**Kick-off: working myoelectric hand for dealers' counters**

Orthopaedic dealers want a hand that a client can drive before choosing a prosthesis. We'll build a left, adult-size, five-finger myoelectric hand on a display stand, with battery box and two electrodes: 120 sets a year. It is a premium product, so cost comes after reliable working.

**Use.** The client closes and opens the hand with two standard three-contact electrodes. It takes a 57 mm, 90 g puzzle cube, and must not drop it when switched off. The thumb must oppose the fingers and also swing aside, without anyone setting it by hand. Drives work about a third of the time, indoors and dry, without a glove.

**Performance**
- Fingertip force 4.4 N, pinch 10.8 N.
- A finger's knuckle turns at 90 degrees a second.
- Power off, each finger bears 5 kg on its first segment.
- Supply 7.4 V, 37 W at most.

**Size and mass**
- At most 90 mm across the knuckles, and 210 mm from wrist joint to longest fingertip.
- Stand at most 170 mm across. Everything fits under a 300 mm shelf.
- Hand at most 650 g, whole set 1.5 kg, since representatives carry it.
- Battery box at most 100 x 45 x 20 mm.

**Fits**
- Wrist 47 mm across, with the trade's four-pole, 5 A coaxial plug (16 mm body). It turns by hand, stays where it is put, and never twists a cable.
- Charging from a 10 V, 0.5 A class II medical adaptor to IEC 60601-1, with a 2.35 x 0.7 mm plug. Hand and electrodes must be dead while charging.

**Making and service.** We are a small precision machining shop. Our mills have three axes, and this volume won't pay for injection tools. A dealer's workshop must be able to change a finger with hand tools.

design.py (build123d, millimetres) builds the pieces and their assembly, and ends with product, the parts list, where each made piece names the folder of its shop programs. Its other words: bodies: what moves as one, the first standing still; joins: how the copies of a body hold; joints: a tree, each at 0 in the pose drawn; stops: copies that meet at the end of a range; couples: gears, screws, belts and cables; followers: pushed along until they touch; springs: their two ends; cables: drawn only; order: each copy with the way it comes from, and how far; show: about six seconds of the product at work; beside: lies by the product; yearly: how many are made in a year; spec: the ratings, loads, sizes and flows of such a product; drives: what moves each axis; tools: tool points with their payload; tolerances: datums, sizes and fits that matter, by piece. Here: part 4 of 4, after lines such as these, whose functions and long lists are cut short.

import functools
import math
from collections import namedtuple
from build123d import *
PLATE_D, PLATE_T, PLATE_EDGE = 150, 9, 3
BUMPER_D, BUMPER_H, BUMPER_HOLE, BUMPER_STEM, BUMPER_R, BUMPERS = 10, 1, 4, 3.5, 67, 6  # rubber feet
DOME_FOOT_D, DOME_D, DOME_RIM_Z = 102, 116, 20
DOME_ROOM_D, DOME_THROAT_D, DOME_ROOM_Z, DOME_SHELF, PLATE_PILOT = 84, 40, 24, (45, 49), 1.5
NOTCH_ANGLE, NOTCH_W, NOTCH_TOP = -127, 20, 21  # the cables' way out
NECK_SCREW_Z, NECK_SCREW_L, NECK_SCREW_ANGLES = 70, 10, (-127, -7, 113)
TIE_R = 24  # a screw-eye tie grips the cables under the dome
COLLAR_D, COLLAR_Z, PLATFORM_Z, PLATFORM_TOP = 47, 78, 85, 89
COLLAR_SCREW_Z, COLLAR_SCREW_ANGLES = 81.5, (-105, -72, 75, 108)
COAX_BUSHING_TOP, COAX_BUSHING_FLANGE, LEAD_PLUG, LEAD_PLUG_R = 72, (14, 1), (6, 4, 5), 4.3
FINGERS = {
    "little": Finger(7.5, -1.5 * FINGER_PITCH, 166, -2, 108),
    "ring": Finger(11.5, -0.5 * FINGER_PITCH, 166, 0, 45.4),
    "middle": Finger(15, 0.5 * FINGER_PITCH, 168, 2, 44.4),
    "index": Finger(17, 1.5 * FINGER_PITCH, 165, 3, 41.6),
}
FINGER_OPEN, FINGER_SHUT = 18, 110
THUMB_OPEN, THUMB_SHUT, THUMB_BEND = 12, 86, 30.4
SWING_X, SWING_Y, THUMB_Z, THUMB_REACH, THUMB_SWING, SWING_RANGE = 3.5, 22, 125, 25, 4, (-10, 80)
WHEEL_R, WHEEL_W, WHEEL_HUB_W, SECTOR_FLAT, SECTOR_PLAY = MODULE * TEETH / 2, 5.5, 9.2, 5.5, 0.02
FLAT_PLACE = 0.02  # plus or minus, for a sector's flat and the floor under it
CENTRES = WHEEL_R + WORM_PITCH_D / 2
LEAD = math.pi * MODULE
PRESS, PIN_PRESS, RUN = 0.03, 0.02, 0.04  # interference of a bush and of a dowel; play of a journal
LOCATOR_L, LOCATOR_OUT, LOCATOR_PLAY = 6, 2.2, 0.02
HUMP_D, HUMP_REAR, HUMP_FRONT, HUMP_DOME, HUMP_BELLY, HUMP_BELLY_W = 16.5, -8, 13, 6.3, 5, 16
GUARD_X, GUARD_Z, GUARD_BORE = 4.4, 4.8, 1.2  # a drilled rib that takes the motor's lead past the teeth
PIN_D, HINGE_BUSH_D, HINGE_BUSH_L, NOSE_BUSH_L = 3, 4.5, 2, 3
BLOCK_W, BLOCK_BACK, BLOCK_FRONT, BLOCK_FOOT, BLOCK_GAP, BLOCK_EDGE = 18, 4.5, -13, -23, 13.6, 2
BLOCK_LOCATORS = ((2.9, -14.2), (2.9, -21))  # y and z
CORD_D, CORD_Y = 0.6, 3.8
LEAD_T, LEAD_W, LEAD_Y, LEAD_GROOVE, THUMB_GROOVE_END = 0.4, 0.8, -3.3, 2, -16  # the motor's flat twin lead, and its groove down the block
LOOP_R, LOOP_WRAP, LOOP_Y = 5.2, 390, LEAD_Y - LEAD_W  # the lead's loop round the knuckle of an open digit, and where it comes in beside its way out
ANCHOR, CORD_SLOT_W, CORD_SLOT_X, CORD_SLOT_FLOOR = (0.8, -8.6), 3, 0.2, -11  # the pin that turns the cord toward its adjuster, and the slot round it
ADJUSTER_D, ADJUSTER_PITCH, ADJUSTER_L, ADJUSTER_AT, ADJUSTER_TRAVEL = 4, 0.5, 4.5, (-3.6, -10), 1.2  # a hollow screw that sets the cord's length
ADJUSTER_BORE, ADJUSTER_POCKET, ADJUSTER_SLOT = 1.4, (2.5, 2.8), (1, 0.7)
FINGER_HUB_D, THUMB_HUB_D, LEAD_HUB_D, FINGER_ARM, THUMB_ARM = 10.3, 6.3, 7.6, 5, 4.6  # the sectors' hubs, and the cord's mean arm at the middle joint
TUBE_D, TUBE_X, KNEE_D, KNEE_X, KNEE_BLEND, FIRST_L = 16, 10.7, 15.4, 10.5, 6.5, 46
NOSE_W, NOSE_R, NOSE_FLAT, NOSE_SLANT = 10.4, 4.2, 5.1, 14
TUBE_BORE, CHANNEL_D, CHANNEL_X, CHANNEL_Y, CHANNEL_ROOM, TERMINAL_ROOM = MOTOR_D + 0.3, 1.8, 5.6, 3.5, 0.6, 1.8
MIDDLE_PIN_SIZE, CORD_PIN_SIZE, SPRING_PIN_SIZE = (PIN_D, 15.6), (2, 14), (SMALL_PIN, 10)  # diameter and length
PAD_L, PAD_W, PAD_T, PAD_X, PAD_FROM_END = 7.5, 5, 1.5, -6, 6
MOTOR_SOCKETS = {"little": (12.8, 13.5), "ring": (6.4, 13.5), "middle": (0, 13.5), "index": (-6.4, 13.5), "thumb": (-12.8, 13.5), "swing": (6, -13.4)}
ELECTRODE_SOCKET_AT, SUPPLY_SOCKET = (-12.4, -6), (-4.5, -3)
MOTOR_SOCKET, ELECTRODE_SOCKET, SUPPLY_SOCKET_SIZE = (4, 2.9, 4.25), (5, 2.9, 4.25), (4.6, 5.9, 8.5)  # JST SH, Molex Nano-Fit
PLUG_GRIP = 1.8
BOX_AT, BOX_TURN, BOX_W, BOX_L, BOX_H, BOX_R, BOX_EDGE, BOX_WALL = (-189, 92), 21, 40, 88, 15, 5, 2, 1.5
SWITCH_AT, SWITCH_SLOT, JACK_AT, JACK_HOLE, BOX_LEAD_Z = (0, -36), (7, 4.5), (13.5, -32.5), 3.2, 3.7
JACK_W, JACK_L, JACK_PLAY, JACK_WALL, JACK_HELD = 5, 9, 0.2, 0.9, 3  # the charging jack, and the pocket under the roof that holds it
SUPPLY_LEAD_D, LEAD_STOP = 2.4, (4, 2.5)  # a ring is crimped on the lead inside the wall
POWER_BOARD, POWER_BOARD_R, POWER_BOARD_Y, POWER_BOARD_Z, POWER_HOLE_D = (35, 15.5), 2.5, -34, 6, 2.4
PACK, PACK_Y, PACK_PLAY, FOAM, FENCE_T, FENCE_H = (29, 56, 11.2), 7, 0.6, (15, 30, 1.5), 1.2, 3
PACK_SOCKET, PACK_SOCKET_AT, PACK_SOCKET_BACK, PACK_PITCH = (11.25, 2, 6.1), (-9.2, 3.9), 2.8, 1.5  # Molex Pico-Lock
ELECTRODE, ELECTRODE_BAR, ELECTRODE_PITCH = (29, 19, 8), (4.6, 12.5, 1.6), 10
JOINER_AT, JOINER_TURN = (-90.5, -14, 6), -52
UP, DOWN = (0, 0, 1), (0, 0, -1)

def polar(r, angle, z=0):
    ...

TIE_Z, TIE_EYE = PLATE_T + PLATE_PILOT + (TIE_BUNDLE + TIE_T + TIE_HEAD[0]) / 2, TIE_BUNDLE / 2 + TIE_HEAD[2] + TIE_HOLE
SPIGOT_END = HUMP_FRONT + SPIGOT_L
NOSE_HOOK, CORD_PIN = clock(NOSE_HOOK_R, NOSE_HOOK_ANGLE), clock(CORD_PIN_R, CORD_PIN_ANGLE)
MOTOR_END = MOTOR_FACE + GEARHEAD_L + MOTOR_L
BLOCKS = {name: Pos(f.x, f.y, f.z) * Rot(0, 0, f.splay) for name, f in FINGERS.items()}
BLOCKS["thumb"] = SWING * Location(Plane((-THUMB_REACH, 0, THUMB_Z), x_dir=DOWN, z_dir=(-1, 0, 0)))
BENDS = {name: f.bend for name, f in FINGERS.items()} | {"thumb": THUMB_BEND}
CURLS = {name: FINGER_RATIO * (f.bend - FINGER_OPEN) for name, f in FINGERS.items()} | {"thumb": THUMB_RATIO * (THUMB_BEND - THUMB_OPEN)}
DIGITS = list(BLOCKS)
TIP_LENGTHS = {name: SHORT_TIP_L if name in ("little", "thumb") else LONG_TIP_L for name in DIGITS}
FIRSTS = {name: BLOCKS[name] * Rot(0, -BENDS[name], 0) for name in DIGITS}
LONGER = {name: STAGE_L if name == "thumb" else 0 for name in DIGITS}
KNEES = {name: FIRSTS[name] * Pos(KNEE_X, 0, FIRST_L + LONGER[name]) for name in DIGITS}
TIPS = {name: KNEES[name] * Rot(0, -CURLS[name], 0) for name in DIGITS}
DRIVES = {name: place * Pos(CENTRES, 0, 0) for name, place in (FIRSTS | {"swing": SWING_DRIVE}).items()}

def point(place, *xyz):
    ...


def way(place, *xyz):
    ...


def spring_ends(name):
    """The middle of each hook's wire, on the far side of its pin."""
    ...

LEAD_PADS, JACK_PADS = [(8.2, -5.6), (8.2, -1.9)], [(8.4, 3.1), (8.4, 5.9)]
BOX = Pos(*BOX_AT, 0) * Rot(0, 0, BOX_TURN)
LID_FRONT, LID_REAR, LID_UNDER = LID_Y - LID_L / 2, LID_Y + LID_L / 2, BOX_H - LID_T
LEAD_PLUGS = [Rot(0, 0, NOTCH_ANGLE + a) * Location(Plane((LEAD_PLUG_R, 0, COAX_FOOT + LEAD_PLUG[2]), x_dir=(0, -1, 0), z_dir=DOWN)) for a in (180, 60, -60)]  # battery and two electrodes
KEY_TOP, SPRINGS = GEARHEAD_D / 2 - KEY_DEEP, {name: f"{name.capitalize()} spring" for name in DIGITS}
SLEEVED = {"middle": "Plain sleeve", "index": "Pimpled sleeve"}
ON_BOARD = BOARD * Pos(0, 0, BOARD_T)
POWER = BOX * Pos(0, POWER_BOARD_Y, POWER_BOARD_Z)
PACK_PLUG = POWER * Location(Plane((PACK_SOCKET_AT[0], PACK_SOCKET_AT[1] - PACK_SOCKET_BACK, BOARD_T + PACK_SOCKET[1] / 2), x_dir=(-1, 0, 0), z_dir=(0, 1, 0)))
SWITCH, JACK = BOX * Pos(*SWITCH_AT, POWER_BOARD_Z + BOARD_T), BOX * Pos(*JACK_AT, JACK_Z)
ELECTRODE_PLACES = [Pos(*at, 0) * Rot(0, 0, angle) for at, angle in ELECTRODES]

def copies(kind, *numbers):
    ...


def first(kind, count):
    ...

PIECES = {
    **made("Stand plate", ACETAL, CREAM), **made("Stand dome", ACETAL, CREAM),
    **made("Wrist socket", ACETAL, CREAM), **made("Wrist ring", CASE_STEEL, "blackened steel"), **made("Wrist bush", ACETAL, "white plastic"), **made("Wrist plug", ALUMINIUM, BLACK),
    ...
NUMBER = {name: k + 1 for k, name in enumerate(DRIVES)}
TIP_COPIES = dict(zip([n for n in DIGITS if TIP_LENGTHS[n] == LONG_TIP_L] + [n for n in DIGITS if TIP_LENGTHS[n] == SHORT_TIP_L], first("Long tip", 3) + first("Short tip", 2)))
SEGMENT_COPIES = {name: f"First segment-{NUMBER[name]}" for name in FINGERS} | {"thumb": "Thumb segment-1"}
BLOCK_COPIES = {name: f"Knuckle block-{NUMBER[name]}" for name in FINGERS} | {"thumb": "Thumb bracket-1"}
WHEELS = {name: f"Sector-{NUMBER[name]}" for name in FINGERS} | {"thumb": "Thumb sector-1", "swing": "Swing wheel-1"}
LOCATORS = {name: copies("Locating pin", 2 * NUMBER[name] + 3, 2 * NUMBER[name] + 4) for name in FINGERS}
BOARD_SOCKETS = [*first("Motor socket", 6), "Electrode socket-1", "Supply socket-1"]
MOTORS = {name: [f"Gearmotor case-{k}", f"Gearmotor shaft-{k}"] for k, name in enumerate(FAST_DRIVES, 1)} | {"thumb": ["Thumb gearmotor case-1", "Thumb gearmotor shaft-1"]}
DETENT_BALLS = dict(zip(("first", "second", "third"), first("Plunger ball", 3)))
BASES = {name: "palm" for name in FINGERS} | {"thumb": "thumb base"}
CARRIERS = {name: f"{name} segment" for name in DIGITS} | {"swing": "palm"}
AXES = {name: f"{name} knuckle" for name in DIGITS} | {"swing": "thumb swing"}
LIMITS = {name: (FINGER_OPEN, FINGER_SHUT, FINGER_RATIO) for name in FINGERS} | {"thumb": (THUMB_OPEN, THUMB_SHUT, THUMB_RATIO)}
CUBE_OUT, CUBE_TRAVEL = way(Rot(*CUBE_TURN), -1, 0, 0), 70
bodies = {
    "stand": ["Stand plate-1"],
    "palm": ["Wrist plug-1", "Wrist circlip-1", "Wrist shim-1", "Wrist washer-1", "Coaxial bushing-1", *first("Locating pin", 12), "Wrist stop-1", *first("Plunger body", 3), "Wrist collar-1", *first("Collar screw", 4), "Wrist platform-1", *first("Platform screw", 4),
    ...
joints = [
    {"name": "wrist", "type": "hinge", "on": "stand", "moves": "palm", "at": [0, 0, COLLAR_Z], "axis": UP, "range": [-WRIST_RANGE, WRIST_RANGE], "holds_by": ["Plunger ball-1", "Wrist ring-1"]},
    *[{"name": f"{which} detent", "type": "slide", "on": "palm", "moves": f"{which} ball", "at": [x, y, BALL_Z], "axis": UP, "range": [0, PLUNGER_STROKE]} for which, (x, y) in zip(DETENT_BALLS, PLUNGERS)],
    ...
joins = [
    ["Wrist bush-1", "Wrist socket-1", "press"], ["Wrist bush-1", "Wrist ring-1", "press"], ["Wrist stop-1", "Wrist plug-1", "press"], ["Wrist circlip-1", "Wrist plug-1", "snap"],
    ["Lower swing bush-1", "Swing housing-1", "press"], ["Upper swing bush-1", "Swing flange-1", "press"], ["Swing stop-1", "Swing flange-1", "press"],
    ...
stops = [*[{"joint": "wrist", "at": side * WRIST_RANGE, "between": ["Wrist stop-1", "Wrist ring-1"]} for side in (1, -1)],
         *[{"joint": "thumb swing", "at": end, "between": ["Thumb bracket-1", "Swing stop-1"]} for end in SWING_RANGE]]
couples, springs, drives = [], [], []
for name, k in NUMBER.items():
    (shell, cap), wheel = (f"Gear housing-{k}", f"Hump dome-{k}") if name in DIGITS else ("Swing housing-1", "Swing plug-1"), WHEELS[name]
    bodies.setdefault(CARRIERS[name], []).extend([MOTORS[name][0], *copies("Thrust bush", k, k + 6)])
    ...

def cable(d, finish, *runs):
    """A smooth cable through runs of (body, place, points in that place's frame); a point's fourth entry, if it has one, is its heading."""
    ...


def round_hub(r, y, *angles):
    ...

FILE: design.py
def cord(name):
    """A Dyneema braid of 450 N, doubled: its bight goes round the tip's cord pin, both strands over the nose, under the motor, round the sector's hub and under the
    block's cord pin, and both ends are knotted in the adjuster. With the finger open, the adjuster is unscrewed until the tip just leaves its stop."""
    r, saddle, (x, z), (pin_x, pin_z) = ((THUMB_HUB_D if name == "thumb" else FINGER_HUB_D) + CORD_D) / 2 + 0.03, NOSE_R + CORD_D / 2 + 0.03, ADJUSTER_AT, ANCHOR
    under_pin = [(pin_x + u, CORD_Y, pin_z + v) for u, v, _ in (polar((CORD_PIN_SIZE[0] + CORD_D) / 2 + 0.1, a) for a in (-90, -55, -20))]
    return cable(CORD_D, "#d8d8d0 plastic",  # the two strands are drawn as one line, without bight and knot
                 (BASES[name], BLOCKS[name], [(x - ADJUSTER_L + ADJUSTER_POCKET[1], CORD_Y, z), (x + 1, CORD_Y, z), *under_pin, *round_hub(r, CORD_Y, *range(-20, round(BENDS[name]) - 10, 22))]),
                 (CARRIERS[name], FIRSTS[name], [(r, CORD_Y, 0.5), (max(r, CHANNEL_X - 0.4), (CORD_Y + CHANNEL_Y) / 2, HUMP_FRONT)]),
                 (CARRIERS[name], KNEES[name], [(CHANNEL_X - KNEE_X, CHANNEL_Y, -5), *([(-saddle - 0.2, CHANNEL_Y, 0)] if CURLS[name] < 45 else [])]),
                 (f"{name} tip", TIPS[name], [(CORD_PIN[0], CHANNEL_Y, CORD_PIN[1])]))


def plug_back(at, size, *beyond):
    """Points on the board's frame from the back of a plug, given as steps from it."""
    return [(at[0] + x, at[1] + y, size[2] + PLUG_GRIP + z) for x, y, z in (*beyond, (0, 0, 0))]


def lead_loop(name, steps=14):
    """Points and headings of the lead's turn round the knuckle pin; on the palm side it crosses over, to go out beside its way in."""
    r, start, end = LOOP_R * LOOP_WRAP / (LOOP_WRAP + BENDS[name] - LIMITS[name][0]), BENDS[name] - 30, -365
    angles = [start + (end - start) * k / steps for k in range(steps + 1)]
    return [(r * c, LOOP_Y + LEAD_W * min(max((-a - 90) / 150, 0), 1), r * s, (s, 0, -c)) for a in angles for c, s, _ in [polar(1, a)]]


def motor_lead(name):
    """A flat twin of two 0.04 mm2 cores in 0.025 strands, with FEP insulation: from the motor's tags, under the motor, through the housing's rib, once round the sector's hub and down the block
    to its plug. Silicone fixes it in the rib and in the block's groove. Between them it works like a clock spring, inside the roots of the teeth: shutting draws the loop in by 1 mm."""
    (way_in, *loop), end, groove = lead_loop(name), MOTOR_END + LONGER[name], BLOCK_BACK - LEAD_GROOVE / 2
    inside = [(CENTRES - 0.6, -1.85, end + 0.5), (7.4, -2.6, end + 0.3, (-0.9, -0.4, 0)), *[(CHANNEL_X, -CHANNEL_Y, z, DOWN) for z in (end - 1.6, SPIGOT_END)]]
    inside += [*[(CHANNEL_X, LOOP_Y, z, DOWN) for z in (HUMP_FRONT, GUARD_Z)], way_in]
    loop.append((groove, LEAD_Y, -SECTOR_FLAT - 3, DOWN))
    to_plug = ("palm", ON_BOARD, plug_back(MOTOR_SOCKETS[name], MOTOR_SOCKET, (0, 8, 1.5), (0, 4.2, 5.5), (0, 0.3, 2.5)))
    if name == "thumb":
        to_plug = ("palm", ON_BOARD, plug_back(MOTOR_SOCKETS[name], MOTOR_SOCKET, (-2.2, -7.5, 1.5), (0, -3.5, 4.5), (0, -0.3, 2.5)))
        round_spigot = [(SWING_X - 3.5, SWING_Y + 7.5, 117), (SWING_X + 3, SWING_Y + 7.5, 116), (SWING_X + 7.5, SWING_Y - 1, 115), (8.2, 11.5, 116), (6.8, 8.2, 117), (4.5, 7.3, 118.5)]
        under = [(groove, LEAD_Y, THUMB_GROOVE_END + 4), (6, LEAD_Y - 0.3, THUMB_GROOVE_END - 1)]
        return cable(LEAD_T, "red plastic", (CARRIERS[name], FIRSTS[name], inside), (BASES[name], BLOCKS[name], loop + under), ("palm", Location(), round_spigot), to_plug)
    if name == "little":  # round the palm cover's boss
        to_plug = ("palm", ON_BOARD, plug_back(MOTOR_SOCKETS[name], MOTOR_SOCKET, (6.5, 7, 0), (4, 2.5, 5), (0.4, 0.2, 2.5)))
    over = {"little": [(9, -30.5, 139.3)], "ring": [(11, -13.3, 140.2)], "middle": [(15, 4, 141), (8, -3, 139.5)], "index": [(18, 23.5, 140.4), (11.5, 15, 140.3), (7.5, 6, 139.5)]}[name]
    return cable(LEAD_T, "red plastic", (CARRIERS[name], FIRSTS[name], inside), ("palm", BLOCKS[name], [*loop, (groove, LEAD_Y, BLOCK_FOOT + 2)]), ("palm", Location(), over), to_plug)


def up_the_stand(side, in_tie, plug):
    """From the dome's edge through the notch and the tie, and up to its plug under the wrist."""
    y, z, back = in_tie[0], TIE_Z + in_tie[1], LEAD_PLUG[2] + PLUG_GRIP
    notch = [(DOME_D / 2 - 1, side, PLATE_T + 2), (DOME_ROOM_D / 2 - 2, side, PLATE_T + 4.5), (TIE_R + 3, y, z), (TIE_R - 3, y, z), (10, 3 * y, z + 4)]
    return ("stand", Rot(0, 0, NOTCH_ANGLE), notch), ("stand", plug, [(0, 0, back + 6), (0, 0, back)])


def up_the_wrist(x, y):
    return "palm", Location(), [(x, y, COAX_BUSHING_TOP), (x, y, PLATFORM_TOP)]


GREY, JOINER = "#a9abbd plastic", Pos(*JOINER_AT) * Rot(0, 0, JOINER_TURN)
electrode_end = [(ELECTRODE[0] / 2 - 1, 0, ELECTRODE[2] - 2.5), (ELECTRODE[0] / 2 + 3, 0, ELECTRODE[2] - 2.8)]
# Rails: VBAT, 7.4 V (6.5 to 8.4) and 5 A at the most, from the pack in the battery box through its 5 A fuse, the MOSFET that the slide switch turns on, the black lead
#        (two PTFE cores of 0.25 mm2) and the wrist's coaxial plug, where it also feeds both electrodes; +3V3, 20 mA, from the control board's regulator, for the microcontroller.
# Motors, each on its red twin lead: little, ring, middle, index, thumb and swing on sockets J4 to J9, each behind a 100 uH choke and one bridge of a DRV8833, which keeps its own dead time, limits the
#        mean current to 1 A and shuts off on a short. Its shunt also tells the grip force and the end of travel. The swing runs only while the digits rest.
# Electrodes: open and close, each on a grey three-core cable to the coaxial plug, and from its bushing to an analogue input. The worms are the brakes, and the slide switch cuts all drives.
# Charging: a 10 V 0.5 A medical adaptor (IEC 60601-1, class II) feeds the jack, a diode, a 1 A fuse and the power board's BQ24004, which gives the pack 0.3 A up to 8.4 V while its thermistor reads
#        0 to 45 C. Any voltage on the jack turns the MOSFET off, so hand and electrodes are dead while it charges. Twin and three-core cables are drawn as one line each
cables = [
    *[cord(name) for name in DIGITS],
    *[motor_lead(name) for name in DIGITS],
    cable(LEAD_T, "red plastic", ("palm", DRIVES["swing"], [(0, -1.85, MOTOR_END + 0.9)]), ("palm", ON_BOARD, plug_back(MOTOR_SOCKETS["swing"], MOTOR_SOCKET, (3.4, -1, 7), (1, 0, 3)))),
    cable(SUPPLY_LEAD_D, "black rubber", ("stand", BOX, [(LEAD_PADS[0][0], POWER_BOARD_Y + sum(y for _, y in LEAD_PADS) / 2, POWER_BOARD_Z - 0.3), (3.5, -BOX_L / 2 + 8.3, 2.8), *[(0, y - BOX_L / 2, BOX_LEAD_Z) for y in (5.2, 1, -3)]]),
          ("stand", Location(), [(-173, 39, 1.7), (-168, 27, 1.2), (-163.5, 14, 1.2), (-158, -20, 1.2), (-130, -62, 1.2), (-85, -82, 1.2), (-55, -72, 5), (-43, -60, 11.2)]), *up_the_stand(3, (0.85, 0), LEAD_PLUGS[1])),
    cable(SUPPLY_LEAD_D, "black rubber", up_the_wrist(0.5, -2.8), ("palm", ON_BOARD, plug_back(SUPPLY_SOCKET, SUPPLY_SOCKET_SIZE, (-1.3, -13, -0.8), (0, -6, 5), (0, -0.6, 2.6)))),
    cable(1.6, GREY, ("stand", ELECTRODE_PLACES[0], electrode_end), ("stand", Location(), [(-98.7, 46, 1.5), (-91.8, 21, 0.8), (-91, -3, 0.8), (-96, -21, 0.8), (-98, -45, 0.8), (-82, -66, 1.5), (-60, -62, 7), (-48, -55, 11)]),
          *up_the_stand(0, (-0.98, -0.8), LEAD_PLUGS[0])),
    cable(1.6, GREY, ("stand", ELECTRODE_PLACES[1], electrode_end), ("stand", Location(), [(-159, 5, 3), (-144, 19.6, 2), (-125, 19.4, 2), (-108.5, 8.3, 3.5)]), ("stand", JOINER, [(-7, 0, 0), (7, 0, 0)]),
          ("stand", Location(), [(-76, -27, 9), (-61, -36, 10.8), (-49, -45, 10.8)]), *up_the_stand(-4, (-0.98, 0.8), LEAD_PLUGS[2])),
    cable(1.6, GREY, up_the_wrist(2.5, 1.5), ("palm", ON_BOARD, plug_back(ELECTRODE_SOCKET_AT, ELECTRODE_SOCKET, (0.5, -12, 1), (0, -5, 4.8), (0, -0.5, 2.2)))),
    *[cable(0.8, colour, ("stand", JACK, [(-JACK_W / 2 - 1, y, 0.15)]), ("stand", POWER, [(*pad, -0.1)])) for y, pad, colour in zip((-1.5, 1.5), JACK_PADS, ("black rubber", "red rubber"))],
    *[cable(1.1, f"{colour} rubber", ("stand", PACK_PLUG, [(k * PACK_PITCH, 0, PACK_SOCKET[2] + PLUG_GRIP)]), ("stand", BOX, [(PACK_SOCKET_AT[0] - k * PACK_PITCH + 1, PACK_Y - PACK[1] / 2, 9.5)]))
      for k, colour in enumerate(("red", "red", "white", "black", "black"), -2)],  # the white one is the thermistor's; their slack isn't drawn
]


def put(names, place=Location(), direction=None, travel=0, **more):
    """One step of the order: what goes on, and the way that it comes from in a place's frame."""
    step = {"put": [names] if isinstance(names, str) else names, **more}
    return step | {"from": way(place, *direction), "travel": travel} if direction else step


def group(name, *steps):
    return {"group": name, "steps": list(steps)}


def drive_steps(name, cap, **worm_way):
    k, place = NUMBER[name], DRIVES[name]
    return [
        group(f"{name} worm", put(f"Worm-{k}"), put(f"Worm washer-{k}", place, UP, 6)), put(f"@{name} worm", place, DOWN, 18, **worm_way),
        group(f"{name} cap", put(cap), put(f"Thrust bush-{k + 6}", place, UP, 6)), put(f"@{name} cap", place, DOWN, 8),
    ]


def digit_steps(name):
    k, base, seg, end, (hook, eye) = NUMBER[name], BLOCKS[name], FIRSTS[name], TIPS[name], spring_ends(name)
    return group(
        name, put(f"Gear housing-{k}"), put(f"Hinge bush-{2 * k - 1}", seg, (0, 1, 0), 6), put(f"Hinge bush-{2 * k}", seg, (0, -1, 0), 6), put(f"Thrust bush-{k}", seg, DOWN, 18),
        *drive_steps(name, f"Hump dome-{k}"), put(MOTORS[name], seg, UP, 22), put(f"Key pin-{k}", seg, (1, 0, 0), 8), put(f"Wire ring-{k}", seg, (1, 0, 0), 16),
        group(f"{name} tube", put(SEGMENT_COPIES[name]), put(f"Nose bush-{2 * k - 1}", seg, (0, 1, 0), 6), put(f"Nose bush-{2 * k}", seg, (0, -1, 0), 6), put(f"Spring pin-{k}", seg, (0, 1, 0), 14)),
        put(f"@{name} tube", seg, UP, 32),
        put(copies("Segment screw", 2 * k - 1, 2 * k), seg, UP, 46),
        group(f"{name} end", put(TIP_COPIES[name]), put(f"Tip pad-{k}", end, (-1, 0, 0), 6), put(f"{SPRINGS[name]}-1", direction=tuple((hook - eye).normalized()), travel=38),
              put(f"Spring pin-{k + 5}", end, (0, 1, 0), 14), put(f"Cord pin-{k}", end, (0, 1, 0), 18)),
        put(f"@{name} end", end, UP, 16), put(f"Middle pin-{k}", end, (0, 1, 0), 20),
        *([put(f"{SLEEVED[name]}-1", end, UP, 55)] if name in SLEEVED else []),
        group(f"{name} root", put(BLOCK_COPIES[name]), put(f"Cord pin-{k + 5}", base, (0, 1, 0), 20), put(f"Cord adjuster-{k}", base, (-1, 0, 0), 12),
              *([put(LOCATORS[name], base, (1, 0, 0), 6)] if name in FINGERS else []), put(WHEELS[name], base, UP, 14)),
        put(f"@{name} root", seg, (-1, 0, 0), 20), put(f"Knuckle pin-{k}", base, (0, 1, 0), 22),
    )


def finger_on(name):
    k = NUMBER[name]
    return [digit_steps(name), put(f"@{name}", path=[way(BLOCKS[name], -LOCATOR_OUT - 0.3, 0, 0), (0, 0, 30)]), put(copies("Block screw", 2 * k - 1, 2 * k), BLOCKS[name], (-1, 0, 0), 22)]


HERE, PALM_SIDE, BACK_SIDE = Location(), (-1, 0, 0), (1, 0, 0)
hand_steps = [
    put("Wrist platform-1"), put(first("Locating pin", 4), HERE, UP, 6),
    group("swing", put("Swing housing-1"), put("Lower swing bush-1", HERE, UP, 10), put("Thrust bush-6", DRIVES["swing"], DOWN, 18), put("Swing spigot-1", HERE, UP, 20), put("Swing wheel-1", HERE, DOWN, 14),
          *drive_steps("swing", "Swing plug-1", lead=LEAD, at=DRIVES["swing"].position)),
    put("@swing", HERE, UP, 10), put(first("Swing screw", 2), HERE, DOWN, 12),
    put("Palm frame-1", path=[(0, 0, LOCATOR_OUT + 0.3), (30, 0, 0)]), put(first("Frame screw", 2), HERE, DOWN, 14), put(first("Toe screw", 2), HERE, UP, 14),
    put(first("Board spacer", 3), HERE, PALM_SIDE, 8),
    group("controller", put("Control board-1"), put(first("Motor driver", 3), HERE, BACK_SIDE, 4), put(BOARD_SOCKETS + first("Motor choke", 6), HERE, PALM_SIDE, 8)),
    put("@controller", HERE, PALM_SIDE, 12), put(first("Board screw", 3), HERE, PALM_SIDE, 14),
    put(MOTORS["swing"], DRIVES["swing"], UP, 18), put("Key screw-1", HERE, PALM_SIDE, 8),
    group("coupling", put("Wrist plug-1"), put("Coaxial bushing-1", HERE, DOWN, 22), put("Wrist stop-1", HERE, DOWN, 10), *[put([f"Plunger body-{k}", f"Plunger ball-{k}"], HERE, UP, 12) for k in (1, 2, 3)], put("Wrist collar-1", HERE, UP, 12),
          *[put(f"Collar screw-{k + 1}", direction=polar(1, a), travel=10) for k, a in enumerate(COLLAR_SCREW_ANGLES)]),
    put("@coupling", HERE, DOWN, 10), put(first("Platform screw", 4), HERE, DOWN, 14),
    digit_steps("thumb"), put("@thumb", HERE, UP, 22), put(first("Bracket screw", 2), BLOCKS["thumb"], (0, -1, 0), 8),
    group("flange", put("Swing flange-1"), put(["Upper swing bush-1", "Swing stop-1"], HERE, DOWN, 8)), put("@flange", HERE, UP, 24), put(first("Flange screw", 2), HERE, BACK_SIDE, 20),
    *finger_on("index"), *finger_on("middle"), *finger_on("ring"),
    put("Motor plug-6", HERE, PALM_SIDE, 5), put([*first("Motor plug", 5), "Electrode plug-1", "Supply plug-1"], HERE, PALM_SIDE, 12),
    put("Palm cover-1", HERE, PALM_SIDE, 30), put(["Cover screw-4", "Tab screw-1"], HERE, PALM_SIDE, 30),
    *finger_on("little"),
    put("Back cover-1", HERE, BACK_SIDE, 45), put(first("Cover screw", 3), HERE, BACK_SIDE, 18),
    group("socket", put("Wrist socket-1"), put("Wrist ring-1", HERE, UP, 10), put("Wrist bush-1", HERE, UP, 20)), put("@socket", HERE, DOWN, 30),
    put("Wrist washer-1", HERE, DOWN, 10), put("Wrist shim-1", HERE, DOWN, 10), put("Wrist circlip-1", HERE, DOWN, 8),
]
# Domes, swing plug, adjusters and all machine screws in metal go in with medium threadlocker, the segment screws at 0.03 N m; worms and bushes get MoS2 grease.
# With the three neck screws slack, the hand lifts off the stand and its coaxial plug.
order = [
    put("Stand dome-1"), put("Coaxial plug-1", HERE, UP, 40), put("Coaxial nut-1", HERE, DOWN, 8), put(first("Lead plug", 3), HERE, DOWN, 8), group("hand", *hand_steps), put("@hand", HERE, UP, 28),
    *[put(f"Neck screw-{k + 1}", direction=polar(1, a), travel=14) for k, a in enumerate(NECK_SCREW_ANGLES)],
    group("plate", put("Stand plate-1"), put(first("Rubber foot", BUMPERS), HERE, DOWN, 6), put("Cable tie-1", HERE, UP, 10), put("Tie screw-1", HERE, UP, 14)), put("@plate", HERE, DOWN, 16), put(first("Stand screw", 3), HERE, DOWN, 24),
    group("battery", put("Battery box-1"), group("switch", put("Power board-1"), put(["Switch body-1", "Switch lever-1"], HERE, UP, 8), put("Pack socket-1", HERE, UP, 8)), put("@switch", HERE, DOWN, 18),
          put("Charging jack-1", HERE, DOWN, 16), put("Lead stop-1", HERE, DOWN, 8), put("Battery floor-1", HERE, DOWN, 10), put(first("Box screw", 4), HERE, DOWN, 14), put("Pack plug-1", PACK_PLUG, UP, 8), put("Battery pack-1", HERE, UP, 18),
          group("lid", put("Battery lid-1"), put("Foam pad-1", HERE, DOWN, 14)), put("@lid", turn={"at": point(BOX, 0, LID_FRONT, LID_UNDER + 0.3), "axis": way(BOX, 1, 0, 0), "angle": 13}, path=[way(BOX, 0, 1.4, 0.3), (0, 0, 14)])),
    put("@battery", HERE, UP, 20),
    *[put([f"Electrode case-{k}", *copies("Electrode bar", 3 * k - 2, 3 * k - 1, 3 * k)], HERE, UP, 15) for k in (1, 2)], put("Cable joiner-1", HERE, UP, 10),
    put("Cube-1", HERE, tuple(CUBE_OUT), CUBE_TRAVEL),
]


def grip(**bends):
    """Joint values for knuckle angles that count from upright."""
    return {AXES[name]: round(bend - BENDS[name], 1) for name, bend in bends.items()}


def flat_limits(flat, *datums):
    """A sector's flat and the floor that it bears on are each held closely from the knuckle pin's bore."""
    return {"datums": list(datums), "features": [{"at": flat, "place": FLAT_PLACE}]}


ON_FLAT, ON_FLOOR = [0, SECTOR_PLAY - SECTOR_FLAT, 0], [0, 0, -SECTOR_FLAT]
FORK_DATUMS = [BLOCK_BACK, 0, BLOCK_FOOT / 2], [(PIN_D - PIN_PRESS) / 2, (BLOCK_W + BLOCK_GAP) / 4, 0]
tolerances = {
    **{name: flat_limits(ON_FLAT, [(PIN_D + SECTOR_PLAY) / 2, 0, 0], [0, PIN_D, -WHEEL_HUB_W / 2], ON_FLAT) for name in ("Sector", "Thumb sector")},
    "Knuckle block": flat_limits(ON_FLOOR, *FORK_DATUMS, [BLOCK_BACK / 2, *BLOCK_LOCATORS[-1]]),
    "Thumb bracket": flat_limits(ON_FLOOR, *FORK_DATUMS, [0, 0, -THUMB_REACH]),
}

product = {
    "name": "Five-finger myoelectric hand on a display stand",
    "yearly": 120,
    "pieces": PIECES,
    "bodies": bodies,
    "joins": joins,
    "joints": joints,
    "stops": stops,
    "couples": couples,
    "followers": [{"joint": f"{which} detent", "between": [ball, "Wrist ring-1"], "toward": -1} for which, ball in DETENT_BALLS.items()],
    "springs": springs,
    "cables": cables,
    "drives": drives,
    # The payloads are a fingertip force of 4.4 N and a pinch of 10.8 N.
    "tools": [{"on": f"Tip pad-{NUMBER[name]}", "at": point(TIPS[name], PAD_X - PAD_T, 0, TIP_LENGTHS[name] - PAD_FROM_END), "payload_kg": 1.1 if name == "thumb" else 0.45} for name in DIGITS],
    "tolerances": tolerances,
    "order": order,
    "show": [
        {"move": {"wrist": 45}, "seconds": 0.7},
        {"move": grip(ring=FINGER_OPEN, middle=FINGER_OPEN, index=FINGER_OPEN, thumb=THUMB_OPEN), "seconds": 0.5},
        {"move": {"cube": CUBE_TRAVEL}, "seconds": 0.5},
        {"move": grip(little=FINGER_OPEN) | {"thumb swing": SWING_RANGE[1], "wrist": 0}, "seconds": 1},
        {"move": grip(little=FINGER_SHUT, ring=102, middle=100, index=102, thumb=55), "seconds": 1},
        {"move": grip(ring=FINGER_OPEN, middle=FINGER_OPEN, index=FINGER_OPEN, thumb=THUMB_OPEN), "seconds": 0.9},
        {"move": {"thumb swing": 0}, "seconds": 0.8},
        {"move": {"cube": 0}, "seconds": 0.4},
        {"move": grip(**BENDS), "seconds": 0.5},
    ],
    "beside": ["Battery box-1", *first("Electrode case", 2)],
    "spec": {"grams": 1230, "volts": 7.4, "watts": 37, "loads": [{"on": "First segment-2", "newtons": 50, "way": way(FIRSTS["ring"], 1, 0, 0), "at": point(FIRSTS["ring"], TUBE_X - TUBE_D / 2, 0, 28)}]},
}
